Hello,

We sell pneumatic components to machine builders under our own name and have them made under contract. We need an air-driven rotary actuator that swings a shaft between two fixed ends, to turn parts over, swing grippers and work gates. It is a mid-priced catalogue item, 6,000 a year, and must look and measure the same from batch to batch.

The swing is 100 degrees, never less and at most 4 more. We will rate it at 11.8 N m at 0.5 MPa and 24.6 N m at 1.0 MPa. It runs on dry, unoiled air from 0.15 to 1.0 MPa (proof 1.5 MPa), at 5 to 60 °C. Users set 90 degrees in anything from 0.1 to 1 s. At 1 s it must stop 0.02 kg m² without outside help. The shaft carries 245 N sideways at the middle of the key and 196 N of thrust either way. It needn't hold without air.

Our customers' steel hubs take a 12 mm g6 shaft end, 39.5 mm long, with a 4 x 4 x 20 key starting 5 mm from the tip. Brackets on the load side have a 25 mm register and M6 screws on a 50 mm circle; other frames use four M6 through bolts on 66 x 34 mm. Air comes through two Rc 1/8 ports facing away from the load, but some machines can only be piped from the side.

The controller must know when each end is reached, through two-wire 24 V DC inputs, with both signal points adjustable. Many users add the signals later, so that mustn't disturb the air side.

Everything should fit in 90 x 80 mm across the shaft and 160 mm along it, signals included, and weigh under 1 kg without leads.

The maker machines, grinds, assembles and leak-tests in house. Its suppliers cover extrusions, plastics, sheet metal, forgings, castings, rubber, sintered parts, finishing and catalogue parts.

Regards,
Product management

## Design

**Torque inside 90 x 80 mm**

The hardest demand is 11.8 N m at 0.5 MPa from something I can hold in one hand. I start with a rack and pinion. The smallest pinion that goes round a 12 mm shaft has a pitch radius of about 8 mm, so 100 degrees is a 14 mm stroke. Two opposed racks that pass each other need two strokes on each side of the shaft, plus some 20 mm for piston and end cap: 2 x (2 x 14 + 20) = 96 mm. That is over the limit, and it has backlash.

A vane on the shaft needs no gearing. One vane could swing much further than 100 degrees, but I don't need that, and air on one side pushes the shaft sideways. Two vanes opposite each other cancel that force and double the torque. They leave 180 degrees for vane, stopper and swing, which is enough.

With bore 54, hub 24 and chamber length 44 mm, two vanes give 44 x (54² - 24²)/4 = 25.7 N m per MPa. I estimate 1.1 N m of seal drag, so there are 11.8 N m at 0.5 MPa, 24.6 at 1.0 and 2.8 at 0.15. A 50 mm bore would give only 9.5 N m at 0.5 MPa. A single vane in the 54 bore would need an 88 mm chamber, which makes the unit about 185 mm long with its signals.

**Two cups and one seam**

A tube with two covers has three pieces and two pressure joints. I choose two cups that meet near the chamber's middle, with one joint ring. At 6,000 a year they can be die cast in A380, then bored, drilled, tapped, impregnated and painted. The die asks for draft and even walls, so pockets from the split face and from the boss faces hollow out the corners and bosses.

At proof pressure the halves are pushed apart with about 1.5 x π x 29.4² = 4.1 kN, or 1.0 kN for each of four M5 screws. Each screw has 14.4 mm of thread in the front half. Two 3 mm dowels line up the bores. The bores meet without a chamfer, because a chamfer would be a leak groove under every lip that crosses it.

The block is 67 mm square. Two pads bring it to 78 mm one way and give depth for the side ports and the bolts that hold the stoppers. The front boss has the 25 mm register and six M6 threads; the four through holes run through the pads.

**Shaft and bearings**

Vanes and shaft are one C45 forging. Turned from 51 mm bar, it would start at about 2 kg and end at 0.28 kg. The steel vanes are 4 mm thick. Their parallel part starts at 18.4 mm radius, so 1.0 MPa on the 8.6 mm beyond bends it with 1.0 x 8.6²/2 x 44 = 1,630 N mm. Over 40 x 4²/6 = 107 mm³ that is 15 MPa. The R10 roots let the side of one cutter finish the hub from vane to vane, which matters because the stopper seals run on it.

The side load acts 59.5 mm from the chamber's middle and the bearings sit at 30.5 mm each way. The front one carries 245 x 90/61 = 361 N. A 6801 (12 x 21 x 5) takes 1,040 N static. Each goes in from the chamber through a 21.2 mm seal bore and stops on a shoulder in the casting, so the floor has no gland and no seam. The shaft's shoulders push on the inner rings, so thrust is carried both ways. An O-ring in each seal bore keeps the air from the bearing.

The key is the customer's size, and it works hard. At 24.6 N m it carries 4,100 N at 6 mm radius, on 1.5 x 16 mm of hub: 171 MPa. The hubs have to stay steel.

**Sealing four chambers**

Nitrile is bonded to the vanes and anchored through four holes. One lip runs round tips, ends and hub. It is squeezed 0.25 mm at the tips and 0.3 mm at the floors. End play can reach 0.39 mm with the tolerances of seats, shoulders and rings, which is about 0.2 mm each way, so the far floor still has 0.1 mm of squeeze. The lip's moulding tolerance and the bearings' own axial play come off that, and have to be added up before its mould is cut.

Two die-cast stoppers divide the bore. Each has a rubber frame in a groove, a peg into each floor and two M5 bolts from outside. At 1.0 MPa the air pushes one sideways with 15 x 44 = 660 N. The bolts pierce the chamber wall, so each has a bonded seal washer.

The stop faces allow 101 degrees at first touch. Rubber bumpers 1 mm thick yield up to a degree at each end, which gives 101 to 103. A groove between the bumpers lets air behind a vane that lies on its stopper. Two 3 mm passages through the hub, at different heights, pair the opposite chambers, so two ports serve all four.

Both working ports are in the rear boss. The port pad has two more Rc 1/8 ports, plugged; for side piping the plugs move to the rear. At 90 degrees in 0.1 s one port passes 40 cm³, or 57 m/s through its 3 mm orifice, well below the speed of sound.

**Signals that bolt on later**

Switches inside the castings would make every buyer pay for them. Instead the shaft's short end comes out at the rear with four flats, and a moulded lever with a magnet goes on it. A housing screws to the rear boss with two M6 screws, its flange cut away over the air fittings. A fully round tower would leave room for fittings of only 13 mm over corners, less than a 12 mm hexagon needs. Two hollows down its side, with 1.6 mm of wall behind them, clear 14 mm hexagons, which are 16.2 mm over corners. Housing and cap form a T-track that runs round the tower and stops beside the ports. In it slide two blocks, each with a bought two-wire switch, clamped by one screw wherever the user wants the signal. A bent stainless arm keeps the lead from swivelling the switch. Housing, lever and blocks are glass-filled nylon; the cap is acetal, because it snaps on.

**Assembly and service**

Bearings, O-rings and dowels go in first, then the shaft into the front half, then the stoppers. Their two front bolts hold them upright while the rear half comes down. Four screws close it, followed by the rear bolts, side plugs and key. Then comes the leak and angle test. The switch unit goes on and off without touching any of this. Its leads leave past the clamp screws, and nothing runs through the shaft.

**Check against the brief**

- Torque: 11.8 N m at 0.5 MPa and 24.6 at 1.0 by calculation, with no margin; the drag is an estimate, to be tested. If it is higher, the chamber must become longer.
- Swing: 101 degrees at first touch as drawn, but 100 isn't yet shown with tolerances. The play of the stoppers' pegs can take 0.6 degrees, so the limits for bumpers, stoppers and peg holes must be worked out to fit in the other 0.4. The bumpers' yield, up to 103 degrees, is to be tested.
- Starting at 0.15 MPa, dry air, 5 to 60 °C, proof pressure: to be tested.
- 90 degrees in 0.1 to 1 s: to be tested, with a flow control on each port.
- Stopping 0.02 kg m² at 1 s: the end speed is about twice the mean, 3.14 rad/s, so 0.1 J; to be tested on the bumpers. At 0.1 s the same energy allows only a hundredth of that inertia. A load beyond that could break the stops and swing on, so it needs a shock absorber on the user's machine. The catalogue must say so and give the limit for each swing time: 0.02 kg m² at 1 s, 0.005 at 0.5 s and 0.0002 at 0.1 s.
- Side load: met, 361 N on a 1,040 N bearing. Thrust of 196 N: met, shoulder to shoulder both ways; so light a bearing takes a quarter of its static load along the shaft, 260 N.
- Shaft, key, register, threads, through bolts, ports: met in size. The keyway's life at full torque is to be tested.
- Signals: two-wire, 24 V DC and adjustable, met. Added later without disturbing the air side: met with fittings and flow controls up to 16.2 mm over corners, and up to 14 mm wide where they stand beside the cap, more than 27 mm above the boss. Wider ones would have to come off first, so the catalogue must give both sizes. The magnet works across about 10 mm, to be tested. The switch's outline and fixing hole are estimates, to be checked against its maker's drawing before the block tools are cut.
- Size: met, 78 x 67 mm, and 141.4 mm long with the switch unit.
- Mass: met, 822 g, or 887 g with the switch unit.
- The same look and size from batch to batch: to be tested, on the first lots.
- Cost: not costed.

Some thin places stay open: their stress from taper threads and proof pressure must be calculated before the dies are made, and the walls thickened if it is too high. The rear ports have 2.3 mm of wall to the boss's rim, and the side ports 1.9 mm to the mounting holes, so fittings are tightened to 5 N m and plugs to 4 N m at most. With the switch housing on, fittings can be 16.2 mm over corners and no more, which leaves 0.3 mm. Under the boss pockets the stoppers' peg holes leave 1.5 mm of pressure wall, one reason for the impregnation. The vane rubber's mould parts along the lip's crown, so every lip must be deflashed and inspected.

design.py (build123d, millimetres) builds the pieces and their assembly, and ends with product, the parts list, where each made piece names the folder of its shop programs. Its other words: bodies: what moves as one, the first standing still; joins: how the copies of a body hold; joints: a tree, each at 0 in the pose drawn; holds_by: the pair that keeps a setting, or hand, or load; stops: copies that meet at the end of a range; cables: drawn only; order: each copy with the way it comes from, and how far; show: about six seconds of the product at work; stands: false if it is held, hung or bolted down; mounted: what a wall, door or bench holds; beside: lies by the product; in_place: wound, tied or threaded where it sits; carries: the load of its use; yearly: how many are made in a year; spec: the ratings, loads, sizes and flows of such a product; drives: what moves each axis; tools: tool points with their payload. Part 1 of 2:

FILE: design.py
"""Pneumatic double-vane rotary actuator, size 50, 100 degrees, axial ports, with its switch unit."""
from functools import cache
from math import asin, atan, cos, degrees, radians, sin, sqrt, tan

from build123d import *


# ---- Bodies: each half is drawn from its split face (z = 0) outward, the port pad toward -x
BLOCK_W = 67
CORNER_R = 6
BLOCK_A, BLOCK_B = 25, 23
OVER_PADS, PAD_W = 78, 46
PAD_EDGE_R, EDGE_R = 1.2, 0.6
DRAFT, DEEP_DRAFT, CORE_DRAFT = 1, 1.5, 3
BOSS_D, BOSS_H = 60, 11
PILOT_D, PILOT_H = 25, 3  # centring pilot, h9
CHAMFER, LEAD_IN = 0.5, 0.3
RECESS_R, RECESS_DEPTH, RECESS_DRAFT = 7.2, 9, 2
NOTCH_W, NOTCH_IN, NOTCH_DEPTH, NOTCH_DRAFT = 15.5, 8.2, 6, 5
POCKET_AT, POCKET_L, POCKET_W, POCKET_DEPTH = 21.2, 10, 13, 9  # cores in the boss faces
PORT_CORES = [(-11, 13.5, 5.6), (-18.3, 18.6, 3.4), (-15.7, 0, 4.4), (-26, 0, 3.8)]  # x, y each way, and diameter; 3.3 or more from the ports' threads
CORNER_CORE, ROUND_CORE = [(9.5, 31.6), (19.3, 25.3), (19.3, 31.6)], (26.6, 21, 4.4)  # an outline; x, y and diameter
PAD_CORE, CORE_ROOF = (34.3, 6.6, 5, 8.8), 3  # x, y and sizes; metal left over a core
CAST_R = 0.8
SCREW_PITCH = BLOCK_W - 2 * CORNER_R
SCREW_L, SCREW_HOLE = 30, 5.5
WASHER_D, WASHER_T = 8.8, 1.6  # DIN 7980, size 5
MOUNT_X, MOUNT_Y, MOUNT_D = 66, 34, 6.5  # through mounting for M6, each hole in a solid column
FACE_PCD, FACE_HOLES, FACE_THREAD = 50, 6, 9  # M6 x 1 in both boss faces, but none between the working ports
DOWEL_X, DOWEL_Y, DOWEL_D, DOWEL_L, DOWEL_DEPTH = 22.3, 24.8, 3, 10, 5.5
DOWEL_TIGHT, DOWEL_FREE, DOWEL_DRILL = 2.98, 3.03, 2.8
RING_R, RING_GROOVE_W, RING_GROOVE_DEPTH = 29.4, 2.4, 1.5  # joint ring
RING_W, RING_H = 1.6, 2

# ---- Chamber and bearings
BORE_D, CHAMBER_L = 54, 44  # for 11.8 N m at 0.5 MPa after the seals' drag
# The two bores meet without a chamfer, which would be a groove under every lip. The lips' round corners are the lead-in:
# they meet the bore's edge at 30 degrees or less, and seal on this radius at the floors.
FLOOR_R = 2.5
MIDDLE = (BLOCK_A - BLOCK_B) / 2
END_WALL = (BLOCK_A + BLOCK_B - CHAMBER_L) / 2 + BOSS_H
BEARING_BORE, BEARING_D, BEARING_W, INNER_RING_D = 12, 21, 5, 14.9  # ISO 15 size 6801
BEARING_PRESS = 0.01  # a light press fit, which leaves the balls their play; the bearing goes in through the seal bore and stops on a shoulder
END_PLAY = 0.1  # 0.05 to 0.39 with seat depths to +-0.02, ground shoulders to +-0.01 and rings to 0/-0.12
RELIEF_D, RELIEF_DEPTH, SHAFT_HOLE = 18.6, 0.5, 12.6
SEAL_BORE_D, SEAL_BORE_L = BEARING_D + 0.2, 6  # between floor and bearing
GROOVE_AT, GROOVE_W, GROOVE_D, CORD = 1.2, 2.5, 24.3, 2  # in the seal bore, for an O-ring 21 x 2

# ---- Ports and locking bolts
PORT_D, PORT_PITCH, PORT_DRILL, PORT_TAPER = 9.728, 0.907, 8.4, 16  # Rc 1/8, ISO 7-1, tapped 1 in 16; drawn plain at its gauge diameter
SIDE_PORT_THREAD, AXIAL_PORT_THREAD, ORIFICE_D = 8.8, 7.5, 3
PORT_Y, BOLT_Y, HOLE_Z = 7, 6, 9  # across the pad, and each way from the chamber's middle
AXIAL_X, AXIAL_Y = -21, 9  # working ports in the rear boss, for R 1/8 fittings of 6 mm tube, up to 16.2 over corners, at 3 to 5 N m
PLUG_L, PLUG_SUNK, PAD_THROUGH = 7, 0.3, 16
BOLT_L, BOLT_BORE_D, BOLT_BORE_DEPTH = 14, 11, 5.5  # two M5 bolts through each pad hold a stopper
SEAL_WASHER_BORE, SEAL_WASHER_D, SEAL_WASHER_T = 5.7, 9, 1  # bonded seal for M5
SEAL_RECESS_D, SEAL_RECESS_DEPTH = 9.2, 7.3  # centres it on the bolt hole within 0.1
PITCH = {2.5: 0.45, 5: 0.8, 6: 1, PORT_D: PORT_PITCH}
TAP_DRILL = {2.5: 2.05, 5: 4.2, 6: 5, PORT_D: PORT_DRILL}
DRILL_POINT, TAP_RUN_OUT = 140, 1.6  # degrees; pitches of drilled hole under a thread

# ---- Vane shaft: drawn from the chamber's middle, vanes and key along x
LONG_D, LONG_L = 11.99, 39.5  # 12 g6
SHORT_D, SHORT_L = 11.9, 19.5  # h9
FLATS, FLATS_L = 10, 13
KEY_W, KEY_L, KEY_FROM_TIP, KEYWAY_DEPTH = 4, 20, 5, 2.5  # parallel key DIN 6885 A 4 x 4 x 20
KEYWAY_W = 3.97  # 4 P9
HUB_D, LAND_D, SHOULDER_D = 24, BEARING_D, 14
LAND_LEAD, LAND_LEAD_L = 0.6, 1.5  # lead-in for the O-ring
VANE_T, VANE_R, VANE_L = 4, 25.5, 40  # steel core
ROOT_R = 10  # lets one cutter's side finish the hub as a true cylinder from vane to vane
BUMPER_T, BUMPER_FROM = 1, 18.5  # rubber on the vanes' faces
ANCHOR_D, ANCHOR_R, ANCHOR_Z = 3.5, 22, 11  # holes through which the rubber joins the bumpers of both faces
START_GROOVE_W = 4  # lets air behind a vane that lies on its stopper
LIP_W, LIP_EDGE, LIP_GAP, LIP_SQUEEZE = 1.2, 0.45, 0.3, 0.25  # a narrow crown in nitrile of 70 Shore A, for low drag
END_GAP, END_SQUEEZE = 0.5, 0.3  # at the floors, where the shaft floats 0.2 each way at most
COLLAR_D, COLLAR_BORE, COLLAR_RELIEF = 23.6, 22.4, 0.5  # the collars' faces press on the flat floor only, and bulge clear of the stoppers
CROSS_D, CROSS_ANGLE, CROSS_Z = 3, 22, 6  # passages that pair opposite chambers
SWING = 101  # at first touch; the bumpers yield up to 1 degree each, within 100 +4/0
BOSS_FACE = CHAMBER_L / 2 + END_WALL
LONG_TIP, SHORT_TIP = BOSS_FACE + LONG_L, BOSS_FACE + SHORT_L
BEARING_Z = CHAMBER_L / 2 + SEAL_BORE_L
SHOULDER, SEAT_END = BEARING_Z - END_PLAY / 2, BEARING_Z + BEARING_W + 1
KEY_Z = LONG_TIP - KEY_FROM_TIP - KEY_L / 2
KEY_FLOOR = BEARING_BORE / 2 - KEYWAY_DEPTH

# ---- Stopper: drawn on the +x side of the shaft's axis
STOPPER_L, NOSE_R, BACK_R = CHAMBER_L - 0.1, HUB_D / 2 + LIP_GAP, BORE_D / 2
NOSE_LAND, STOP_FROM, BACK_EDGE_R = 4.6, 17, 3  # clear the vanes' roots and the floors' corners
STOP_ANGLE = (180 - SWING) / 2
STOP_OFFSET = VANE_T / 2 + BUMPER_T
STOPPER_WIDEST = BACK_R * cos(radians(STOP_ANGLE) - asin(STOP_OFFSET / BACK_R))
SEAL_GROOVE_W, SEAL_SEAT, SEAL_W, SEAL_H = 2.4, 1.8, 1.3, 2.2
SEAL_FOOT_W, SEAL_FOOT_H = 2.3, 0.8  # flash only on the foot's edges, none on the lip
SEAL_WINDOW = ((BORE_D - HUB_D) / 2 - 2 * SEAL_SEAT, CHAMBER_L - 2 * SEAL_SEAT)  # across the groove's floors
HOLLOW_Y, HOLLOW_W = 6.9, 7  # cores in the stop faces
HOLLOWS = [(-14.9, 2.8), (-0.3, 7.6), (11.3, 10)]  # their middles and lengths
AIR_HOLE_D, CHANNEL_W, CHANNEL_DEPTH = 3.6, 3.2, 2.5
PEG_X, PEG_Y, PEG_D, PEG_H = 19.5, 4.4, 4, 2  # keys the stopper into both floors
PEG_HOLE_D, PEG_HOLE_DEPTH = 4.2, 2.5  # flat-bottomed, to leave a pressure wall under the bosses' cores
HOLDER_D, HOLDER_L = 3.4, 3.2  # holding rubber
BOLT_SEAT = OVER_PADS / 2 - SEAL_RECESS_DEPTH
BOLT_THREAD_END = BOLT_SEAT + SEAL_WASHER_T - BOLT_L - 1.5 * PITCH[5]

LABEL_W, LABEL_H, LABEL_T, LABEL_Z = 26, 16, 0.1, -11

# ---- Switch housing and cap: drawn from the face that lies on the rear boss
WALL = 2
FLANGE_H, EAR_ANGLE, EAR_EDGE, EAR_T, EAR_HOLE, EAR_SEAT_D = 6, 120, 5, 1.8, 6.4, 11
TOWER_D, TOWER_H, TOWER_ROOM = 31.5, 22.5, 18
LIP_R, TRACK_FLOOR = 13.8, 20  # the ring track in which the holding blocks slide
NECK_D, NECK_BORE, NECK_H = 20.6, 18.2, 30
SPIGOT_D, SPIGOT_H = 4.8, 1.2  # enters a third face thread
FITTING_ROOM, FITTING_WALL = 8.4, 1.6  # hollows in the tower round the working ports' axes: radius, and the wall behind, which clears the centring pilot
TRACK_GAP_L, TRACK_GAP_W = 9.5, 16.6  # the gap in the track's lip beside them
ACCESS_D, ACCESS_MOUTH_D = 4.5, 7  # for the set screw's key
PRY_W, PRY_REACH, PRY_DEPTH = 2, 5, 1.1  # a notch in its rim that reaches under the rubber cap's head
CAP_D, CAP_H, CAP_T, CAP_DISH_D, CAP_DISH = 31.3, 4.4, 1.9, 21, 0.3
CAP_CROWN_D, CAP_FALL, FLUTES, FLUTE_L, FLUTE_DEPTH = 23, 0.8, 72, 3, 0.2  # its sloping, finely fluted shoulder
FINGERS, FINGER_ANGLE, FINGER_D, FINGER_T, FINGER_L = 4, 26, 17.9, 1.3, 7.5  # the cap's snap fingers
BEAD_D, BEAD_AT, BEAD_LEAD = 17.2, 5, 1.2  # the bead in the neck, its depth under the mouth and its lead-in
BUNG_SUNK, BUNG_BEAD = 0.4, 0.3  # rubber cap

# ---- Magnet lever
LEVER_D, LEVER_H, LEVER_PLAY = 15.5, 11, 0.2
NOSE_W, NOSE_REACH, LUG_W, LUG_REACH = 8, 12.5, 8, 9.4
MAGNET_W, MAGNET_L, MAGNET_T, MAGNET_SUNK, GLUE = 3, 8, 3, 8.5, 0.1
SET_SCREW_Z, SET_SCREW_L, INSERT_D, INSERT_L = 7, 4, 4, 4  # M3, in a knurled brass insert
LUG_FACE = LUG_REACH - SET_SCREW_Z * tan(radians(DRAFT))
LEVER_Z = SHORT_L - FLATS_L
ACCESS_Z = LEVER_Z + LEVER_H - SET_SCREW_Z

# ---- Switch blocks: drawn from the clamp screw, the long end toward -x
SLIDE_L, SLIDE_W, SLIDE_END, STEP_AT = 25, 11, 6.5, -3.6
STEP_LOW, STEP_HIGH, SADDLE_T, SADDLE_EDGE = 2, 4.8, 1.4, 2.2
SLIT_T, SLIT_IN, HEEL_L = 0.5, 1, 2  # the slit between block and saddle
CLAMP_HOLE, CLAMP_SCREW_L = 2.8, 8
WAVE_WASHER = (2.7, 6, 0.5)  # DIN 137, size 2.5: keeps the clamp's grip as the plastic creeps
SEAT_X, SEAT_MOUTH_D, SEAT_MOUTH_DEPTH, SEAT_PILOT = -12, 4.4, 0.4, 1.75
PIN_X, PIN_D, PIN_H, PIN_PLAY, SLIDE_CORE_W = -6.8, 2.6, 2, 0.1, 7.4  # two pins in the ends of a core clock the block on the saddle
NUT_L, NUT_W, NUT_T, NUT_STEM_W, NUT_STEM_H = 9.6, 6, 2.9, 4.6, 1.8  # holding block
NUT_SEATED, NUT_PLAY = -1, 0.3  # floor and play of the saddle's pocket for its stem
SWITCH_L, SWITCH_W, SWITCH_T, SWITCH_HOLE = 13, 11, 5.2, 2.4  # D-T79: outline and fixing hole are estimates
LEAD_D, LEAD_Y, GROMMET_L = 3.4, 3.6, 3
ARM_L, ARM_MID, ARM_T, ARM_R, ARM_LEG, ARM_PLAY = 9, -1.5, 0.5, 0.5, SWITCH_T + 3, 0.1
HOUSING_SCREW, SWITCH_SCREW = (6, 8, 10.5, 3.9), (2.2, 12, 3.9, 1.5)  # pan heads: thread, length, head, head height
SLIDE_CORES = [(PIN_X, PIN_D + 0.2), (-16.2, 1.8)]  # middle and length
SLIDE_MID = SLIDE_END - SLIDE_L / 2
CLAMP_Z = (TRACK_FLOOR + NECK_H) / 2

# ---- Pose
KEY_ANGLE = 120  # from +x; in mid-swing the key stands at 90
LEAN, SPIN = 39, -8
UNIT_FITTED = False
HOUSING_LIES, CAP_LIES, LEVER_LIES = (-240.5, 131, 12), (-198, 105.8, -76), (-262.5, 119.3, -76)
SLIDES_LIE = [(-209.2, 145.8, -13), (-226.8, 171, -44)]
SWITCHES_LIE = [(52, 104, 38), (63, 90, 38)]
ARMS_LIE = [(38, 126, 38), (46, 136, 38)]
SWITCH_SCREWS_LIE, HOUSING_SCREWS_LIE = [(48, 118), (55, 124)], [(82, 82), (94, 91)]


def slope(angle):
    return tan(radians(angle))


def polar(r, angle):
    return r * cos(radians(angle)), r * sin(radians(angle))


def corners(x, y):
    return [(x / 2, y / 2), (-x / 2, y / 2), (-x / 2, -y / 2), (x / 2, -y / 2)]


SCREW_SPOTS = corners(SCREW_PITCH, SCREW_PITCH)
MOUNT_SPOTS = corners(MOUNT_X, MOUNT_Y)
FACE_SPOTS = [polar(FACE_PCD / 2, k * 360 / FACE_HOLES) for k in range(FACE_HOLES)]
REAR_FACE_SPOTS = [spot for k, spot in enumerate(FACE_SPOTS) if 2 * k != FACE_HOLES]
DOWEL_SPOTS_A = [(DOWEL_X, DOWEL_Y), (-DOWEL_X, -DOWEL_Y)]
DOWEL_SPOTS_B = [(x, -y) for x, y in DOWEL_SPOTS_A]
PEG_SPOTS = [(PEG_X, PEG_Y), (-PEG_X, -PEG_Y)]
AXIAL_SPOTS = [(AXIAL_X, AXIAL_Y), (AXIAL_X, -AXIAL_Y)]
ANCHOR_SPOTS = corners(2 * ANCHOR_R, 2 * ANCHOR_Z)
EAR_SPOTS = [polar(FACE_PCD / 2, side * EAR_ANGLE) for side in (1, -1)]
STANDING = (Align.CENTER, Align.CENTER, Align.MIN)
HANGING = (Align.CENTER, Align.CENTER, Align.MAX)


def half_section(*points):
    """A closed outline of (radius, z), to revolve about z."""
    with BuildSketch(Plane.XZ) as section:
        Polygon(*points, align=None)
    return section.sketch


def at_height(edges, z):
    return [e for e in edges if abs(e.bounding_box().min.Z - z) < 1e-3 and abs(e.bounding_box().max.Z - z) < 1e-3]


def point_length(d):
    return d / 2 / slope(DRILL_POINT / 2)


@cache
def drilled(d, depth, mouth=LEAD_IN, flat=False):
    """A drilled hole with a chamfered mouth at z = 0, going down."""
    top = [(d / 2 + mouth, 0), (d / 2, -mouth)] if mouth else [(d / 2, 0)]
    point = 0 if flat else point_length(d)
    with BuildPart() as hole:
        revolve(half_section((0, 0), *top, (d / 2, -depth), (0, -depth - point)), Axis.Z)
    return hole.part


@cache
def tapped(d, depth):
    """A tapped hole with its tap drill's run-out, going down from z = 0."""
    core, bottom = TAP_DRILL[d], depth + TAP_RUN_OUT * PITCH[d]
    with BuildPart() as hole:
        revolve(half_section((0, 0), (d / 2 + LEAD_IN, 0), (d / 2, -LEAD_IN), (d / 2, -depth), (core / 2, -depth),
                             (core / 2, -bottom), (0, -bottom - point_length(core))), Axis.Z)
    return hole.part


@cache
def cored(length, width, radius, depth, angle, floor=CAST_R):
    """A cast or moulded pocket with draft and a rounded floor, going down from z = 0."""
    with BuildPart() as pocket:
        with BuildSketch():
            RectangleRounded(length, width, radius)
        extrude(amount=-depth)
        draft(pocket.faces().sort_by(Axis.Z)[1:-1], Plane.XY, -angle)
        if floor:
            fillet(at_height(pocket.edges(), -depth), floor)
    return pocket.part


@cache
def cored_round(d, depth):
    """A round cast pocket, going down from z = 0."""
    with BuildPart() as pocket:
        Cone(d / 2 - depth * slope(CORE_DRAFT), d / 2, depth, align=HANGING)
        fillet(at_height(pocket.edges(), -depth), CAST_R)
    return pocket.part


def cored_outline(outline, depth):
    """A deep cast pocket of any outline, going up from z = 0."""
    with BuildPart() as pocket:
        with BuildSketch() as mouth:
            Polygon(*outline, align=None)
            fillet(mouth.vertices(), 1.7)
        extrude(amount=depth)
        draft(pocket.faces().sort_by(Axis.Z)[1:-1], Plane.XY, DEEP_DRAFT)
        fillet(at_height(pocket.edges(), depth), CAST_R)
    return pocket.part


def from_below(spots, z=0):
    return [Pos(x, y, z) * Rot(180, 0, 0) for x, y in spots]


def on_pad(side, y, z, x=OVER_PADS / 2):
    """A place on the pad at +x or -x, its z pointing out of the pad."""
    return Pos(side * x, y, z) * Rot(0, side * 90, 0)


def floor_of(height):
    return height + BOSS_H - END_WALL


def pad_holes_z(height):
    return floor_of(height) - CHAMBER_L / 2 + HOLE_Z


def boss_profile(height):
    """The turned outside of a half, from the shaft hole to the block."""
    face, top = height + BOSS_H, height + BOSS_H + PILOT_H
    return [(PILOT_D / 2 - CHAMFER, top), (PILOT_D / 2, top - CHAMFER), (PILOT_D / 2, face), (BOSS_D / 2 - CHAMFER, face),
            (BOSS_D / 2, face - CHAMFER), (BOSS_D / 2, height)]


def bore_profile(height):
    """The bored inside of a half: chamber, one unbroken floor, seal bore, bearing seat, relief for the inner ring, shaft hole."""
    floor, seal, seat = floor_of(height), SEAL_BORE_D / 2, (BEARING_D - BEARING_PRESS) / 2
    mouth, shoulder = floor + SEAL_BORE_L, floor + SEAL_BORE_L + BEARING_W
    return [(BORE_D / 2, 0), (BORE_D / 2, floor), (seal + LEAD_IN, floor), (seal, floor + LEAD_IN),
            (seal, mouth - CHAMFER), (seat, mouth), (seat, shoulder),
            (RELIEF_D / 2, shoulder), (RELIEF_D / 2 - RELIEF_DEPTH, shoulder + RELIEF_DEPTH), (SHAFT_HOLE / 2, shoulder + RELIEF_DEPTH)]


@cache
def cast_block(height):
    """The square block of a half as it leaves the die: two pads, four corner recesses, two notches."""
    seat = height - RECESS_DEPTH
    with BuildPart() as block:
        with BuildSketch():
            RectangleRounded(BLOCK_W, BLOCK_W, CORNER_R)
        extrude(amount=height, taper=DRAFT)
        with Locations(*[(side * (SCREW_PITCH / 2 + CORNER_R), 0, seat) for side in (1, -1)]):
            Box(2 * CORNER_R, BLOCK_W, RECESS_DEPTH, align=STANDING, mode=Mode.SUBTRACT)
        with BuildSketch():
            RectangleRounded(OVER_PADS, PAD_W, PAD_EDGE_R)
        extrude(amount=height, taper=DRAFT)
        fillet([e for e in block.edges() if abs(e.center().Z - seat / 2) < 0.1
                and abs(abs(e.center().X) - BLOCK_W / 2) < 0.5 and abs(abs(e.center().Y) - PAD_W / 2) < 0.5], PAD_EDGE_R)
        fillet([e for e in at_height(block.edges(), height) if abs(abs(e.center().X) - SCREW_PITCH / 2) > 0.1], EDGE_R)
        with Locations(*[(x, y, height) for x, y in corners(SCREW_PITCH, SCREW_PITCH + 2 * RECESS_R)]):
            add(cored(2 * RECESS_R, 4 * RECESS_R, RECESS_R - 0.2, RECESS_DEPTH, RECESS_DRAFT), mode=Mode.SUBTRACT)
        with Locations(*[(side * OVER_PADS / 2, 0, height) for side in (1, -1)]):
            add(cored(2 * NOTCH_IN, NOTCH_W, 1.5, NOTCH_DEPTH, NOTCH_DRAFT, EDGE_R), mode=Mode.SUBTRACT)
    return block.part


@cache
def boss_cores(height, rear):
    """Pockets between the face threads; in the rear boss small round ones leave the axial ports a thick wall."""
    angles = [(k + 0.5) * 360 / FACE_HOLES for k in range(FACE_HOLES)]
    with BuildPart() as cores:
        with Locations(*[Rot(0, 0, angle) * Pos(POCKET_AT, 0, height + BOSS_H) for angle in angles if not rear or abs(angle - 180) > 60]):
            add(cored(POCKET_L, POCKET_W, 3, POCKET_DEPTH, CORE_DRAFT))
        for x, y, d in PORT_CORES * rear:
            with Locations(*[(x, across, height + BOSS_H) for across in sorted({y, -y})]):
                add(cored_round(d, POCKET_DEPTH - 1))
    return cores.part


@cache
def split_face_cores(height):
    """Pockets outside the joint ring, which leave the chamber an even wall: two at each corner and one behind each pad."""
    x, y, length, width = PAD_CORE
    with BuildPart() as cores:
        add(cored_outline(CORNER_CORE, height - 2 * CORE_ROOF))
        with Locations(*from_below([ROUND_CORE[:2]])):
            add(cored_round(ROUND_CORE[2], height - RECESS_DEPTH - CORE_ROOF))
        mirror(about=Plane.XZ)
        mirror(about=Plane.YZ)
        with Locations(*from_below([(x, y)])):
            add(cored(length, width, 2, height - NOTCH_DEPTH - CORE_ROOF, CORE_DRAFT))
        with Locations(*from_below([(-x, (BOLT_Y - PORT_Y) / 2)])):
            add(cored(length, 3.6, 1.6, pad_holes_z(height) - BOLT_BORE_D / 2, CORE_DRAFT))
    return cores.part


def body_half(height, dowels, dowel_hole, rear):
    """What both halves have: boss, chamber, seats, mounting holes, a side port and two locking bolt holes."""
    face, z = height + BOSS_H, pad_holes_z(height)
    top = face + PILOT_H
    with BuildPart() as half:
        add(cast_block(height))
        revolve(half_section((0, top), *boss_profile(height), (0, height)), Axis.Z)
        with BuildSketch(Plane.XZ) as inside:
            Polygon((0, 0), *bore_profile(height), (SHAFT_HOLE / 2, top), (0, top), align=None)
            fillet(inside.vertices().group_by(Axis.X)[-1].sort_by(Axis.Y)[-1], FLOOR_R)
        revolve(axis=Axis.Z, mode=Mode.SUBTRACT)
        with Locations((0, 0, floor_of(height) + GROOVE_AT)):
            Cylinder(GROOVE_D / 2, GROOVE_W, align=STANDING, mode=Mode.SUBTRACT)
        with Locations(*[(x, y, face) for x, y in (REAR_FACE_SPOTS if rear else FACE_SPOTS)]):
            add(tapped(6, FACE_THREAD), mode=Mode.SUBTRACT)
        with Locations(*[(x, y, height) for x, y in MOUNT_SPOTS]):
            add(drilled(MOUNT_D, height + 1), mode=Mode.SUBTRACT)
        with Locations(*from_below(dowels)):
            add(drilled(dowel_hole, DOWEL_DEPTH), mode=Mode.SUBTRACT)
            add(drilled(DOWEL_DRILL, DOWEL_DEPTH + 1), mode=Mode.SUBTRACT)
        with Locations(*from_below(PEG_SPOTS, floor_of(height))):
            add(drilled(PEG_HOLE_D, PEG_HOLE_DEPTH, flat=True), mode=Mode.SUBTRACT)
        with Locations(on_pad(-1, -PORT_Y, z)):
            add(tapped(PORT_D, SIDE_PORT_THREAD), mode=Mode.SUBTRACT)
            add(drilled(ORIFICE_D, PAD_THROUGH), mode=Mode.SUBTRACT)
        with Locations(on_pad(-1, BOLT_Y, z), on_pad(1, -BOLT_Y, z)):
            add(drilled(BOLT_BORE_D, BOLT_BORE_DEPTH, 0), mode=Mode.SUBTRACT)
            Cylinder(SEAL_RECESS_D / 2, SEAL_RECESS_DEPTH, align=HANGING, mode=Mode.SUBTRACT)
            add(drilled(SCREW_HOLE, PAD_THROUGH), mode=Mode.SUBTRACT)
        add([boss_cores(height, rear), split_face_cores(height)], mode=Mode.SUBTRACT)
    return half.part


def make_body_a():
    """Long-shaft half: tapped for the body screws, grooved for the joint ring."""
    with BuildPart() as body:
        add(body_half(BLOCK_A, DOWEL_SPOTS_A, DOWEL_TIGHT, rear=False))
        with Locations(*from_below(SCREW_SPOTS)):
            add(drilled(5, BLOCK_A - RECESS_DEPTH + 1), mode=Mode.SUBTRACT)
        with BuildSketch():
            Circle(RING_R + RING_GROOVE_W / 2)
            Circle(RING_R - RING_GROOVE_W / 2, mode=Mode.SUBTRACT)
        extrude(amount=RING_GROOVE_DEPTH, mode=Mode.SUBTRACT)
    return body.part


def make_body_b():
    """Short-shaft half: the screw heads seat in its recesses, and the working ports open in its boss."""
    with BuildPart() as body:
        add(body_half(BLOCK_B, DOWEL_SPOTS_B, DOWEL_FREE, rear=True))
        with Locations(*from_below(SCREW_SPOTS)):
            add(drilled(SCREW_HOLE, BLOCK_B - RECESS_DEPTH + 1), mode=Mode.SUBTRACT)
        with Locations(*[(x, y, BLOCK_B + BOSS_H) for x, y in AXIAL_SPOTS]):
            add(tapped(PORT_D, AXIAL_PORT_THREAD), mode=Mode.SUBTRACT)
            add(drilled(ORIFICE_D, END_WALL + 0.5), mode=Mode.SUBTRACT)
    return body.part


def shaft_end(d, tip):
    """One end of the shaft from its tip inward: end, bearing seat, shoulder, seal land."""
    seat, land, step = BEARING_BORE / 2, LAND_D / 2, SHOULDER - RELIEF_DEPTH
    return [(d / 2 - CHAMFER, tip), (d / 2, tip - CHAMFER), (d / 2, SEAT_END + CHAMFER), (seat, SEAT_END), (seat, SHOULDER),
            (SHOULDER_D / 2, SHOULDER), (SHOULDER_D / 2 + RELIEF_DEPTH, step),
            (land - LAND_LEAD, step), (land, step - LAND_LEAD_L), (land, VANE_L / 2)]


def cross_holes():
    """Height and direction of the two passages through the hub."""
    return [(side * CROSS_Z, side * CROSS_ANGLE) for side in (1, -1)]


@cache
def plain_shaft():
    """Shaft, hub and two vanes, without flats, keyway and holes."""
    with BuildPart() as shaft:
        with BuildSketch() as rotor:
            Circle(VANE_R)
            Rectangle(2 * VANE_R, VANE_T, mode=Mode.INTERSECT)
            Circle(HUB_D / 2)
            fillet([v for v in rotor.vertices() if abs(v.X) < HUB_D / 2 and abs(abs(v.Y) - VANE_T / 2) < 1e-3], ROOT_R)
        extrude(amount=VANE_L / 2, both=True)
        short = [(r, -z) for r, z in reversed(shaft_end(SHORT_D, SHORT_TIP))]
        revolve(half_section((0, LONG_TIP), *shaft_end(LONG_D, LONG_TIP), *short, (0, -SHORT_TIP)), Axis.Z)
    return shaft.part


def make_vane_shaft():
    with BuildPart() as shaft:
        add(plain_shaft())
        with BuildSketch(Plane.XY.offset(-SHORT_TIP)):
            Circle(SHORT_D)
            Rectangle(FLATS, FLATS, mode=Mode.SUBTRACT)
        extrude(amount=FLATS_L, mode=Mode.SUBTRACT)
        with BuildSketch(Plane.YZ.offset(KEY_FLOOR)):
            with Locations((0, KEY_Z)):
                SlotOverall(KEY_L, KEYWAY_W, rotation=90)
        extrude(amount=KEY_W, mode=Mode.SUBTRACT)
        with Locations(*[Pos(0, 0, z) * Rot(0, 0, angle) * Rot(0, 90, 0) for z, angle in cross_holes()]):
            Cylinder(CROSS_D / 2, HUB_D + ROOT_R, mode=Mode.SUBTRACT)
        with Locations(*[Plane.XZ * Pos(x, z) for x, z in ANCHOR_SPOTS]):
            Cylinder(ANCHOR_D / 2, VANE_T, mode=Mode.SUBTRACT)
    return shaft.part


def drum(radius, length, edge):
    """A cylinder with rounded rims, to trim what lies in the chamber."""
    with BuildPart() as room:
        Cylinder(radius, length)
        fillet(room.edges().filter_by(GeomType.CIRCLE), edge)
    return room.part


def make_vane_rubber():
    """Bonded onto both vanes and anchored through them: two bumpers on each face, and one unbroken lip along tips and ends and round the shaft."""
    lip_r, lip_l, pad_l = BORE_D / 2 + LIP_SQUEEZE, CHAMBER_L + 2 * END_SQUEEZE, (CHAMBER_L - START_GROOVE_W) / 2
    with BuildPart() as lip:
        with BuildSketch(Plane.XZ):
            RectangleRounded(2 * lip_r, lip_l, FLOOR_R + LIP_SQUEEZE)
        extrude(amount=LIP_W / 2, both=True)
        chamfer([e for e in lip.edges() if abs(e.center().Y) > LIP_W / 4], LIP_EDGE)
    with BuildPart() as rubber:
        Box(BORE_D, VANE_T, CHAMBER_L)
        with Locations(*[(x, 0, z) for x, z in corners(BUMPER_FROM + BORE_D / 2, START_GROOVE_W + pad_l)]):
            Box(BORE_D / 2 - BUMPER_FROM, 2 * STOP_OFFSET, pad_l)
        add(drum(BORE_D / 2 - LIP_GAP, CHAMBER_L - 2 * END_GAP, FLOOR_R - LIP_GAP), mode=Mode.INTERSECT)
        add(lip.part)
        with Locations(Pos(0, 0, VANE_L / 2), *from_below([(0, 0)], -VANE_L / 2)):
            Cone(HUB_D / 2, COLLAR_D / 2, (lip_l - VANE_L) / 2, align=STANDING)
        with Locations(Pos(0, 0, lip_l / 2), *from_below([(0, 0)], -lip_l / 2)):
            Cone(COLLAR_BORE / 2 - COLLAR_RELIEF, COLLAR_BORE / 2, COLLAR_RELIEF, align=HANGING, mode=Mode.SUBTRACT)
        add(plain_shaft(), mode=Mode.SUBTRACT)
        with Locations(*[Plane.XZ * Pos(x, z) for x, z in ANCHOR_SPOTS]):
            Cylinder(ANCHOR_D / 2, VANE_T)
    return rubber.part


def flank_point(radius, side):
    """Where a stop face lies at that radius."""
    return polar(radius, side * (STOP_ANGLE - degrees(asin(STOP_OFFSET / radius))))


def flank_outline(side):
    """From the nose outward: the relief for the vane's root, then the stop face."""
    return [(sqrt(NOSE_R ** 2 - NOSE_LAND ** 2 / 4), side * NOSE_LAND / 2), flank_point(STOP_FROM, side), flank_point(BORE_D, side)]


def stopper_wedge():
    """Its flanks lie flat on the vanes' bumpers at both ends of the swing."""
    with BuildSketch() as wedge:
        Polygon(*flank_outline(-1), *reversed(flank_outline(1)), align=None)
        Circle(NOSE_R, mode=Mode.SUBTRACT)
    return wedge.sketch


def stopper_section():
    """The wedge within the bore, grooved at nose and back."""
    with BuildSketch() as section:
        add(stopper_wedge())
        Circle(BACK_R, mode=Mode.INTERSECT)
        with Locations((HUB_D / 2, 0), (BORE_D / 2, 0)):
            Rectangle(2 * SEAL_SEAT, SEAL_GROOVE_W, mode=Mode.SUBTRACT)
    return section.sketch


@cache
def stopper_cores():
    """Three hollows in each flank; the one opposite a side port is open to the back."""
    depth = STOPPER_WIDEST - NOSE_R + 2
    flare = 2 * depth * slope(CORE_DRAFT)
    with BuildPart() as cores:
        for z, length in HOLLOWS:
            with Locations(*[on_pad(-1, side * HOLLOW_Y, side * z, depth - STOPPER_WIDEST) for side in (1, -1)]):
                add(cored(length + flare, HOLLOW_W + flare, 2, depth, CORE_DRAFT))
        with Locations(*[on_pad(1, side * PORT_Y, side * HOLE_Z, STOPPER_WIDEST) for side in (1, -1)]):
            Cone(AIR_HOLE_D / 2, AIR_HOLE_D / 2 + 5 * slope(5), 5, align=STANDING)
    return cores.part


def make_stopper():
    end = STOPPER_L / 2
    with BuildPart() as stopper:
        extrude(stopper_section(), amount=end, both=True)
        add(drum(BACK_R, STOPPER_L, BACK_EDGE_R), mode=Mode.INTERSECT)
        add(stopper_cores(), mode=Mode.SUBTRACT)
        with Locations((0, 0, CHAMBER_L / 2), (0, 0, -CHAMBER_L / 2)):
            Box(2 * BORE_D, SEAL_GROOVE_W, 2 * SEAL_SEAT, mode=Mode.SUBTRACT)
        with Locations((0, AXIAL_Y, -end), (0, -AXIAL_Y, -end)):  # from the axial ports to the flanks
            Box(2 * BORE_D, CHANNEL_W, 2 * CHANNEL_DEPTH, mode=Mode.SUBTRACT)
        with Locations(Pos(PEG_X, PEG_Y, end), *from_below([(PEG_X, -PEG_Y)], -end)):
            Cylinder(PEG_D / 2, PEG_H, align=STANDING)
        chamfer(at_height(stopper.edges(), end + PEG_H) + at_height(stopper.edges(), -end - PEG_H), LEAD_IN)
        with Locations(*from_below([(PEG_X, PEG_Y)], -end)):
            Cylinder(PEG_HOLE_D / 2, PEG_HOLE_DEPTH, align=HANGING, mode=Mode.SUBTRACT)
        with Locations(*[on_pad(1, -side * BOLT_Y, side * HOLE_Z, BACK_R + 1) for side in (1, -1)]):
            add(tapped(5, BACK_R + 1 - BOLT_THREAD_END), mode=Mode.SUBTRACT)
    return stopper.part


def make_stopper_seal():
    """A frame round the stopper, drawn free: its foot fills the groove, its lip presses on hub, bore and both floors."""
    (width, length), squeeze = SEAL_WINDOW, SEAL_H - SEAL_SEAT
    with BuildPart() as seal:
        with BuildSketch() as frame:
            Rectangle(width + 2 * SEAL_H, length + 2 * SEAL_H)
            fillet(frame.vertices().group_by(Axis.X)[-1], FLOOR_R + squeeze)
            fillet(frame.vertices().group_by(Axis.X)[0], 2 * squeeze)
        extrude(amount=SEAL_W / 2, both=True)
        fillet(at_height(seal.edges(), SEAL_W / 2) + at_height(seal.edges(), -SEAL_W / 2), 0.5)
        Box(width + 2 * SEAL_FOOT_H, length + 2 * SEAL_FOOT_H, SEAL_FOOT_W)
        Box(width, length, SEAL_FOOT_W, mode=Mode.SUBTRACT)
    return seal.part


def make_holding_rubber():
    """Drawn free; squeezed between the stopper's pocket and the rear floor."""
    with BuildPart() as plug:
        Cylinder(HOLDER_D / 2, HOLDER_L, align=STANDING)
        fillet(plug.edges().filter_by(GeomType.CIRCLE), 0.5)
    return plug.part


def make_joint_ring():
    """An O-ring of upright oval section, drawn free."""
    with BuildPart() as ring:
        with BuildSketch(Plane.XZ):
            with Locations((RING_R, 0)):
                SlotOverall(RING_H, RING_W, rotation=90)
        revolve(axis=Axis.Z)
    return ring.part


def tower_r(z):
    return TOWER_D / 2 + (TOWER_H - z) * slope(DRAFT)


@cache
def flange_hollow():
    """The cored underside of the housing's flange."""
    inner, outer = tower_r(0), BOSS_D / 2 - WALL
    with BuildPart() as hollow:
        with BuildSketch() as plan:
            Circle(outer)
            Circle(inner, mode=Mode.SUBTRACT)
            Polygon((0, 0), *[polar(BOSS_D, a) for a in (EAR_ANGLE - 11, 180, 11 - EAR_ANGLE)], align=None, mode=Mode.SUBTRACT)
            with Locations(*EAR_SPOTS):
                Circle(EAR_SEAT_D / 2 + EAR_T, mode=Mode.SUBTRACT)
            Rectangle(BOSS_D, WALL * 0.6, mode=Mode.SUBTRACT)
            with Locations((FACE_PCD / 2 + WALL, 0)):
                SlotCenterToCenter(2 * WALL, SPIGOT_D + 0.4, mode=Mode.SUBTRACT)
            fillet(plan.vertices(), CAST_R)
        extrude(amount=FLANGE_H - WALL, taper=DRAFT)
    return hollow.part


def plain_housing():
    """Flange, tower and neck. Flange and tower make room for the axial ports' fittings; the tower's lip and the cap's make a T-track round the rest."""
    lean = slope(DRAFT)
    track, bead, waist = (TOWER_H - TRACK_FLOOR) * lean, NECK_H - BEAD_AT, NECK_BORE / 2 - (BEAD_AT - BEAD_LEAD) * lean
    behind = FITTING_ROOM + FITTING_WALL
    with BuildPart() as room:
        revolve(half_section((0, 0), (tower_r(0) - WALL, 0), (tower_r(TOWER_ROOM) - WALL, TOWER_ROOM - CHAMFER),
                             (tower_r(TOWER_ROOM) - WALL - CHAMFER, TOWER_ROOM), (waist + (bead - TOWER_ROOM) * lean, TOWER_ROOM),
                             (waist, bead + BEAD_D / 2 - waist), (BEAD_D / 2, bead), (waist, bead + BEAD_LEAD), (NECK_BORE / 2, NECK_H), (0, NECK_H)),
                Axis.Z)
        with Locations(*AXIAL_SPOTS):
            Cone(behind, behind + NECK_H * lean, NECK_H, align=STANDING, mode=Mode.SUBTRACT)
    with BuildPart() as housing:
        with BuildSketch() as plan:
            Circle(BOSS_D / 2)
            apex = Vector(-EAR_EDGE / sin(radians(EAR_ANGLE)), 0)
            Polygon(apex, *[apex + Vector(*polar(BOSS_D, a)) for a in (EAR_ANGLE, 180, -EAR_ANGLE)], align=None, mode=Mode.SUBTRACT)
            fillet([v for v in plan.vertices() if v.X < 0], 1.5)
        extrude(amount=FLANGE_H, taper=DRAFT)
        with Locations(*[Pos(x, y, FLANGE_H) * Rot(0, 0, side * EAR_ANGLE) * Pos(EAR_SEAT_D / 2, side * EAR_SEAT_D / 2)
                         for side, (x, y) in zip((1, -1), EAR_SPOTS)]):
            add(cored(2 * EAR_SEAT_D, 2 * EAR_SEAT_D, EAR_SEAT_D / 2, FLANGE_H - EAR_T, DRAFT, 0), mode=Mode.SUBTRACT)
        with Locations(*EAR_SPOTS):
            Cone(EAR_HOLE / 2, EAR_HOLE / 2 + EAR_T * lean, EAR_T, align=STANDING, mode=Mode.SUBTRACT)
        revolve(half_section((0, 0), (tower_r(0), 0), (TOWER_D / 2, TOWER_H), (LIP_R, TOWER_H), (LIP_R - track, TRACK_FLOOR),
                             (NECK_D / 2 + (NECK_H - TRACK_FLOOR) * lean, TRACK_FLOOR), (NECK_D / 2, NECK_H), (0, NECK_H)), Axis.Z)
        add(room.part, mode=Mode.SUBTRACT)
        with Locations((-TOWER_D / 2, 0, TOWER_H)):
            add(cored(TRACK_GAP_L, TRACK_GAP_W, 0.5, TOWER_H - TRACK_FLOOR, DRAFT, 0), mode=Mode.SUBTRACT)
        with Locations(*AXIAL_SPOTS):
            Cone(FITTING_ROOM, FITTING_ROOM + NECK_H * lean, NECK_H, align=STANDING, mode=Mode.SUBTRACT)
        add(flange_hollow(), mode=Mode.SUBTRACT)
        with Locations((FACE_PCD / 2, 0)):
            Cone(SPIGOT_D / 2 - SPIGOT_H * slope(5), SPIGOT_D / 2, SPIGOT_H, align=HANGING)
        with Locations((FACE_PCD / 2, 0, -SPIGOT_H)):
            Cone(1.2, 1.1, SPIGOT_H + FLANGE_H - WALL, align=STANDING, mode=Mode.SUBTRACT)
    return housing.part


ACCESS = Pos(0, tower_r(ACCESS_Z), ACCESS_Z) * Rot(-90, 0, 0)


def access_hole(outside):
    """The countersunk hole for the set screw's key and its pry notch, from that far outside the tower."""
    stem, mouth = ACCESS_D / 2, ACCESS_MOUTH_D / 2
    with BuildPart() as hole:
        revolve(half_section((0, outside), (mouth, outside), (mouth, 0), (stem, stem - mouth), (stem, -1.5 * WALL), (0, -1.5 * WALL)), Axis.Z)
        with Locations((0, 0, -PRY_DEPTH)):
            Box(PRY_W, PRY_REACH, PRY_DEPTH + outside, align=(Align.CENTER, Align.MAX, Align.MIN))
    return ACCESS * hole.part


def make_switch_housing():
    with BuildPart() as housing:
        add(plain_housing())
        add(access_hole(WALL), mode=Mode.SUBTRACT)
    return housing.part


def make_cap():
    """Its notched fingers snap over the neck's bead, and let go at a pull on 45 degree flanks; its skirt is the upper lip of the T-track."""
    skirt, lean = CAP_H - CAP_T, slope(DRAFT)
    face, catch, tip = FINGER_D / 2, skirt - BEAD_AT, skirt - FINGER_L
    root, rim = face + (BEAD_AT - BEAD_LEAD) * lean, CAP_D / 2 - (CAP_H - CAP_FALL) * lean
    with BuildPart() as cap:
        with BuildSketch(Plane.XZ) as outside:
            Polygon((0, 0), (CAP_D / 2, 0), (rim, CAP_H - CAP_FALL), (CAP_CROWN_D / 2, CAP_H), (0, CAP_H), align=None)
            fillet([v for v in outside.vertices() if abs(v.X - rim) < 1e-3], CAST_R)
        revolve(axis=Axis.Z)
        with BuildSketch(Plane((CAP_CROWN_D / 2, 0, CAP_H), x_dir=(0, 1, 0), z_dir=(rim - CAP_CROWN_D / 2, 0, -CAP_FALL)).offset(LEAD_IN)):
            Polygon((0, -FLUTE_DEPTH), (2 * FLUTE_DEPTH, FLUTE_DEPTH), (-2 * FLUTE_DEPTH, FLUTE_DEPTH), align=None)
        flute = extrude(amount=FLUTE_L, mode=Mode.PRIVATE)
        with PolarLocations(0, FLUTES, 180 / FLUTES):
            add(flute, mode=Mode.SUBTRACT)
        with Locations((0, 0, CAP_H)):
            Cone(CAP_DISH_D / 2, CAP_DISH_D / 2 + CAP_DISH, CAP_DISH, align=HANGING, mode=Mode.SUBTRACT)
        Cone(LIP_R, LIP_R - skirt * lean, skirt, align=STANDING, mode=Mode.SUBTRACT)
        finger = revolve(half_section((root, skirt), (face, catch + BEAD_LEAD), (BEAD_D / 2, catch), (face, catch + BEAD_D / 2 - face),
                                      (face, tip + BEAD_LEAD), (BEAD_D / 2 - 0.1, tip), (root - FINGER_T + FINGER_L * lean / 2, tip), (root - FINGER_T, skirt)),
                         Axis.Z, FINGER_ANGLE, mode=Mode.PRIVATE)
        with PolarLocations(0, FINGERS, (360 / FINGERS - FINGER_ANGLE) / 2):
            add(finger)
    return cap.part


def make_rubber_cap():
    """Shuts the access hole. It lies under the tower's face, so that the switch blocks slide over it; its bead springs out behind the wall."""
    stem, head, grip = ACCESS_D / 2, ACCESS_MOUTH_D / 2, WALL + 0.25
    with BuildPart() as bung:
        revolve(half_section((0, -BUNG_SUNK), (head - BUNG_SUNK, -BUNG_SUNK), (stem, stem - head), (stem, -grip), (stem + BUNG_BEAD, -grip),
                             (stem + BUNG_BEAD, -grip - BUNG_BEAD), (stem, -grip - 2 * BUNG_BEAD), (0, -grip - 2 * BUNG_BEAD)), Axis.Z)
    return bung.part


def moulded_lever():
    """A hub on the shaft's four flats, a nose for the magnet along +x, and a lug for the set screw along -y."""
    with BuildPart() as lever:
        with BuildSketch() as plan:
            Circle(LEVER_D / 2)
            Rectangle(NOSE_REACH, NOSE_W, align=(Align.MIN, Align.CENTER))
            Rectangle(LUG_W, LUG_REACH, align=(Align.CENTER, Align.MAX))
            fillet(plan.vertices(), 1.2)
        extrude(amount=LEVER_H)
        draft(lever.faces().sort_by(Axis.Z)[1:-1], Plane.XY, DRAFT)
        with BuildSketch():
            mouth = LEVER_PLAY + 2 * LEVER_H * slope(DRAFT / 2)
            Circle((SHORT_D + mouth) / 2)
            Rectangle(FLATS + mouth, FLATS + mouth, mode=Mode.INTERSECT)
        extrude(amount=LEVER_H + 1, taper=DRAFT / 2, mode=Mode.SUBTRACT)
        with Locations((NOSE_REACH, 0, LEVER_H)):
            flare = 2 * (GLUE + MAGNET_SUNK * slope(DRAFT / 2))
            add(cored(2 * MAGNET_T + flare, MAGNET_W + flare, 0.2, MAGNET_SUNK, DRAFT / 2, 0), mode=Mode.SUBTRACT)
    return lever.part


def make_magnet_lever():
    with BuildPart() as lever:
        add(moulded_lever())
        with Locations(Pos(0, 0, SET_SCREW_Z) * Rot(90, 0, 0)):
            Cylinder(INSERT_D / 2, LUG_REACH, align=STANDING, mode=Mode.SUBTRACT)
    return lever.part


def make_switch_block_a():
    """The stepped block: the clamp screw bears on its low end, and the switch is screwed onto its high end."""
    with BuildPart() as block:
        with BuildSketch():
            with Locations((SLIDE_MID, 0)):
                RectangleRounded(SLIDE_L, SLIDE_W, 0.5)
        extrude(amount=STEP_HIGH, taper=DRAFT)
        with Locations((STEP_AT + SLIDE_W, 0, STEP_HIGH)):
            add(cored(2 * SLIDE_W, 2 * SLIDE_W, 1, STEP_HIGH - STEP_LOW, DRAFT, 0.4), mode=Mode.SUBTRACT)
        Cylinder(CLAMP_HOLE / 2, STEP_LOW, align=STANDING, mode=Mode.SUBTRACT)
        with Locations((SEAT_X, 0, STEP_HIGH)):
            CounterBoreHole(SEAT_PILOT / 2, SEAT_MOUTH_D / 2, SEAT_MOUTH_DEPTH)
        for x, length in SLIDE_CORES:
            with Locations(*from_below([(x, 0)])):
                add(cored(length, SLIDE_CORE_W, 0.7, STEP_HIGH - WALL, DRAFT, 0.4), mode=Mode.SUBTRACT)
    return block.part


def make_switch_block_b():
    """The saddle that rides on the tower; its pocket keys the holding block and leaves it 0.5 to draw up."""
    with BuildPart() as saddle:
        with Locations((SLIDE_MID, 0)):
            add(cored(SLIDE_L, SLIDE_W, 0.5, SADDLE_EDGE, DRAFT, 0))
        with Locations(Pos(0, 0, -SADDLE_T - TOWER_D / 2) * Rot(0, 90, 0)):
            Cylinder(TOWER_D / 2, 2 * SLIDE_L, mode=Mode.SUBTRACT)
        with Locations((0, 0, NUT_SEATED)):
            Box(NUT_STEM_W + NUT_PLAY, NUT_W + NUT_PLAY, SADDLE_EDGE, align=HANGING, mode=Mode.SUBTRACT)
        with BuildSketch():
            with Locations((SLIDE_MID, 0)):
                Rectangle(SLIDE_L - 2 * SLIT_IN, SLIDE_W - 2 * SLIT_IN)
            with Locations((SLIDE_END - HEEL_L / 2, 0)):
                Rectangle(HEEL_L, SLIDE_W - SLIT_IN)
        extrude(amount=SLIT_T)
        with Locations((PIN_X, 0, SLIT_T)):
            with GridLocations(0, SLIDE_CORE_W - PIN_D - PIN_PLAY, 1, 2):
                Cone(PIN_D / 2, PIN_D / 2 - PIN_H * slope(CORE_DRAFT), PIN_H, align=STANDING)
        with Locations((0, 0), (SEAT_X, 0)):
            Cylinder(CLAMP_HOLE / 2, 2 * SADDLE_EDGE, mode=Mode.SUBTRACT)
    return saddle.part

def make_arm():
    """A stainless stirrup under the switch's screw: its legs reach down over switch and block, so that the lead can't swivel the switch."""
    gap = SWITCH_W + ARM_PLAY
    with BuildPart() as arm:
        with BuildSketch(Plane.YZ.offset(ARM_MID)) as section:
            with Locations((0, -ARM_LEG)):
                Rectangle(gap + 2 * ARM_T, ARM_LEG + ARM_T, align=(Align.CENTER, Align.MIN))
                Rectangle(gap, ARM_LEG, align=(Align.CENTER, Align.MIN), mode=Mode.SUBTRACT)
            _, inner, outer = section.vertices().group_by(Axis.Y)
            fillet(outer, ARM_R + ARM_T)
            fillet(inner, ARM_R)
        extrude(amount=ARM_L / 2, both=True)
        Hole(SWITCH_HOLE / 2)
    return arm.part


def cast_holding_block():
    """A T-nut: the clamp screw draws its wings, which have the track's radius, against the inside of both lips."""
    with BuildPart() as nut:
        with Locations(*from_below([(0, 0)], -NUT_STEM_H - NUT_T)):
            add(cored(NUT_L, NUT_W, CHAMFER, NUT_T + NUT_STEM_H, DEEP_DRAFT, 0))
        with Locations(Pos(0, 0, -NUT_STEM_H - LIP_R) * Rot(0, 90, 0)):
            Cylinder(LIP_R, 2 * NUT_L, mode=Mode.INTERSECT)
        with Locations(*from_below([(0, 0)], -NUT_STEM_H - NUT_T)):
            add(cored(NUT_STEM_W + 2 * NUT_T * slope(DEEP_DRAFT), NUT_W, CHAMFER, NUT_T + NUT_STEM_H, DEEP_DRAFT, 0))
    return nut.part


def make_holding_block():
    with BuildPart() as nut:
        add(cast_holding_block())
        Hole(2.5 / 2)
    return nut.part


# ---- Bought parts
def make_ring(bore, outside, width, align=STANDING):
    with BuildPart() as ring:
        Cylinder(outside / 2, width, align=align)
        Hole(bore / 2)
    return ring.part


def make_outer_ring():
    with BuildPart() as ring:
        Cylinder(BEARING_D / 2, BEARING_W, align=STANDING)
        chamfer(ring.edges().filter_by(GeomType.CIRCLE), LEAD_IN)
        Hole(INNER_RING_D / 2 + 0.1)
        with Locations((0, 0, 0), (0, 0, BEARING_W)):  # the shields lie back from the faces
            Cylinder(RELIEF_D / 2 + 0.2, 2 * LEAD_IN, mode=Mode.SUBTRACT)
    return ring.part


def make_o_ring():
    with BuildPart() as ring:
        Torus((LAND_D + CORD) / 2, CORD / 2)
    return ring.part


def make_socket_screw(d, length, key, head_d=0, head_h=0):
    """With a head: ISO 4762. Without: a set screw or a pipe plug."""
    with BuildPart() as screw:
        Cylinder(d / 2, length, align=HANGING)
        chamfer(at_height(screw.edges(), -length), min(0.12 * d, 0.6))
        if head_h:
            Cylinder(head_d / 2, head_h, align=STANDING)
        chamfer(at_height(screw.edges(), head_h), min(0.08 * d, 0.4))
        with BuildSketch(Plane.XY.offset(head_h)):
            RegularPolygon(key / 2, 6, major_radius=False)
        extrude(amount=-max(0.7 * key, 1.5), mode=Mode.SUBTRACT)
    return screw.part


def make_pan_screw(d, length, head_d, head_h):
    with BuildPart() as screw:
        Cylinder(head_d / 2, head_h, align=STANDING)
        fillet(at_height(screw.edges(), head_h), head_h / 2)
        Cylinder(d / 2, length, align=HANGING)
        chamfer(at_height(screw.edges(), -length), 0.12 * d)
        with BuildSketch(Plane.XY.offset(head_h)):
            Rectangle(0.55 * head_d, 0.12 * head_d)
            Rectangle(0.12 * head_d, 0.55 * head_d)
        extrude(amount=-0.6 * head_h, mode=Mode.SUBTRACT)
    return screw.part


def make_dowel():
    with BuildPart() as pin:
        Cylinder(DOWEL_D / 2, DOWEL_L, align=STANDING)
        chamfer(pin.edges().filter_by(GeomType.CIRCLE), LEAD_IN)
    return pin.part


def make_key():
    with BuildPart() as key:
        with BuildSketch():
            SlotOverall(KEY_L, KEY_W)
        extrude(amount=KEY_W)
    return key.part


def make_label():
    with BuildPart() as label:
        with BuildSketch():
            RectangleRounded(LABEL_W, LABEL_H, 1.5)
        extrude(amount=LABEL_T)
    return label.part


def make_magnet():
    with BuildPart() as magnet:
        Box(MAGNET_T, MAGNET_W, MAGNET_L, align=STANDING)
    return magnet.part


def make_switch(hand):
    """A potted switch; its grommet stands to the right or left, so that the lead passes the clamp screw."""
    with BuildPart() as switch:
        Box(SWITCH_L, SWITCH_W, SWITCH_T, align=STANDING)
        chamfer(at_height(switch.edges(), SWITCH_T), CHAMFER)
        with Locations(on_pad(1, hand * LEAD_Y, SWITCH_T / 2, SWITCH_L / 2)):
            Cylinder(LEAD_D / 2 + 0.15, GROMMET_L, align=STANDING)
        with Locations((SWITCH_L / 3, -hand * LEAD_Y, SWITCH_T)):  # indicator light
            Cylinder(1, 0.4, align=STANDING)
        Hole(SWITCH_HOLE / 2)
    return switch.part


# ---- Places
def lying(x, y, heading):
    return Pos(x, y, 0) * Rot(0, 0, heading)


REST_R, REST_BELOW = (CAP_D / 2 + SADDLE_T, NECK_H + CAP_T - SHORT_L) if UNIT_FITTED else (SHORT_D / 2 - CHAMFER, 0)
TIP_REST = REST_R * sin(radians(LEAN)) + REST_BELOW * cos(radians(LEAN))
POSE = Pos(0, 0, TIP_REST) * Rot(-LEAN, 0, 0) * Rot(0, 0, SPIN) * Pos(0, 0, SHORT_TIP - MIDDLE)  # the split face's centre
OVER = Rot(180, 0, 0)
CHAMBER = POSE * Pos(0, 0, MIDDLE)
ROTOR = CHAMBER * Rot(0, 0, KEY_ANGLE)
ENDS = [CHAMBER, CHAMBER * OVER]
STOPPERS = [CHAMBER * Rot(0, 0, 180), CHAMBER]
BOLTS = [stopper * on_pad(1, -side * BOLT_Y, side * HOLE_Z, BOLT_SEAT) for stopper in STOPPERS for side in (1, -1)]
SCREWS = [POSE * OVER * Pos(x, y, BLOCK_B - RECESS_DEPTH) for x, y in SCREW_SPOTS]

if UNIT_FITTED:
    HOUSING = ENDS[1] * Pos(0, 0, BOSS_FACE)
    CAP = HOUSING * Pos(0, 0, NECK_H - CAP_H + CAP_T)
    LEVER = ROTOR * Pos(0, 0, -BOSS_FACE - LEVER_Z - LEVER_H) * Rot(0, 0, -90)  # in mid-swing its set screw faces the access hole
    SLIDES = [HOUSING * Rot(0, 0, side * SWING / 2) * Pos(tower_r(CLAMP_Z), 0, CLAMP_Z) * Rot(0, 90 - DRAFT, 0) * Rot(0, 0, 180) * Pos(0, 0, SADDLE_T)
              for side in (1, -1)]
    NUT_Z = -SADDLE_T - tower_r(CLAMP_Z) + LIP_R - (TOWER_H - TRACK_FLOOR) * slope(DRAFT) + NUT_STEM_H
    SWITCHES = [slide * Pos(SEAT_X, 0, SLIT_T + STEP_HIGH) for slide in SLIDES]
    ARMS = [switch * Pos(0, 0, SWITCH_T) for switch in SWITCHES]
    SWITCH_SCREWS = [arm * Pos(0, 0, ARM_T) for arm in ARMS]
    HOUSING_SCREWS = [HOUSING * Pos(x, y, EAR_T) for x, y in EAR_SPOTS]
else:
    EAR_TIP_X = polar(BOSS_D / 2, EAR_ANGLE + degrees(asin(2 * EAR_EDGE / BOSS_D)))[0]
    HOUSING_TIP = degrees(atan(SPIGOT_H / ((FACE_PCD - SPIGOT_D) / 2 - EAR_TIP_X)))
    HOUSING = lying(*HOUSING_LIES) * Pos(EAR_TIP_X, 0, 0) * Rot(0, -HOUSING_TIP, 0) * Pos(-EAR_TIP_X, 0, 0)
    CAP, LEVER = lying(*CAP_LIES) * Pos(0, 0, FINGER_L + CAP_T - CAP_H), lying(*LEVER_LIES)
    SLIDE_TIP = degrees(atan((NUT_STEM_H + NUT_T - NUT_SEATED - SADDLE_EDGE) / (SLIDE_L - SLIDE_END - NUT_L / 2)))
    SLIDES = [lying(*place) * Rot(0, -SLIDE_TIP, 0) * Pos(SLIDE_L - SLIDE_END, 0, SADDLE_EDGE) for place in SLIDES_LIE]
    NUT_Z = NUT_SEATED
    SWITCHES = [lying(*place) for place in SWITCHES_LIE]
    ARMS = [lying(*place) * Pos(0, 0, ARM_LEG) for place in ARMS_LIE]
    SWITCH_SCREWS = [Pos(x, y, SWITCH_SCREW[3]) * OVER for x, y in SWITCH_SCREWS_LIE]
    HOUSING_SCREWS = [Pos(x, y, HOUSING_SCREW[3]) * OVER for x, y in HOUSING_SCREWS_LIE]


def spot(place, x=0, y=0, z=0):
    return tuple((place * Pos(x, y, z)).position)


def way(place, x=0, y=0, z=1):
    return tuple((place * Pos(x, y, z)).position - place.position)


def put(copies, direction, travel):
    return {"put": [copies] if isinstance(copies, str) else copies, "from": direction, "travel": travel}


def every(name, count):
    return [f"{name}-{k + 1}" for k in range(count)]


def locking_bolts(half):
    """The steps that put in the two bolts of one half, each with its seal washer captive on the thread."""
    return [step for k in (half + 1, half + 3) for step in (
        {"group": f"bolt {k}", "steps": [{"put": [f"Locking bolt-{k}"]}, put(f"Seal washer-{k}", way(BOLTS[k - 1], z=-1), 20)]},
        put(f"@bolt {k}", way(BOLTS[k - 1]), 30))]


def lead(body, switch, hand):
    """A switch's two-core lead with its brown and blue ends; 60 mm of the 3 m are drawn"""
    def through(*points):
        return [[body, spot(switch, SWITCH_L / 2 + GROMMET_L + x, hand * LEAD_Y + y, z), way(switch, 1, 0, 0)] for x, y, z in points]

    low = LEAD_D / 2
    return [{"d": LEAD_D, "finish": "grey plastic", "through": through((0, 0, SWITCH_T / 2), (48, 0, low))},
            {"d": 1.1, "finish": "brown plastic", "through": through((0, 0.6, SWITCH_T / 2), (48, 0.6, low), (60, 3, low))},
            {"d": 1.1, "finish": "blue plastic", "through": through((0, -0.6, SWITCH_T / 2), (48, -0.6, low), (60, -3, low))}]


if __name__ == "__main__":
    stopper, stopper_seal, holding_rubber = make_stopper(), make_stopper_seal(), make_holding_rubber()
    o_ring, dowel, wave_washer = make_o_ring(), make_dowel(), make_ring(*WAVE_WASHER)
    outer_ring, inner_ring = make_outer_ring(), make_ring(BEARING_BORE, INNER_RING_D, BEARING_W)
    body_screw, spring_washer = make_socket_screw(5, SCREW_L, 4, 8.5, 5), make_ring(5.1, WASHER_D, WASHER_T)
    locking_bolt, seal_washer = make_socket_screw(5, BOLT_L, 4, 8.5, 5), make_ring(SEAL_WASHER_BORE, SEAL_WASHER_D, SEAL_WASHER_T)
    port_plug, clamp_screw = make_socket_screw(PORT_D, PLUG_L, 5), make_pan_screw(2.5, CLAMP_SCREW_L, 5, 2.1)
    block_a, block_b, arm, holding_block = make_switch_block_a(), make_switch_block_b(), make_arm(), make_holding_block()
    switch_screw, housing_screw = make_pan_screw(*SWITCH_SCREW), make_pan_screw(*HOUSING_SCREW)
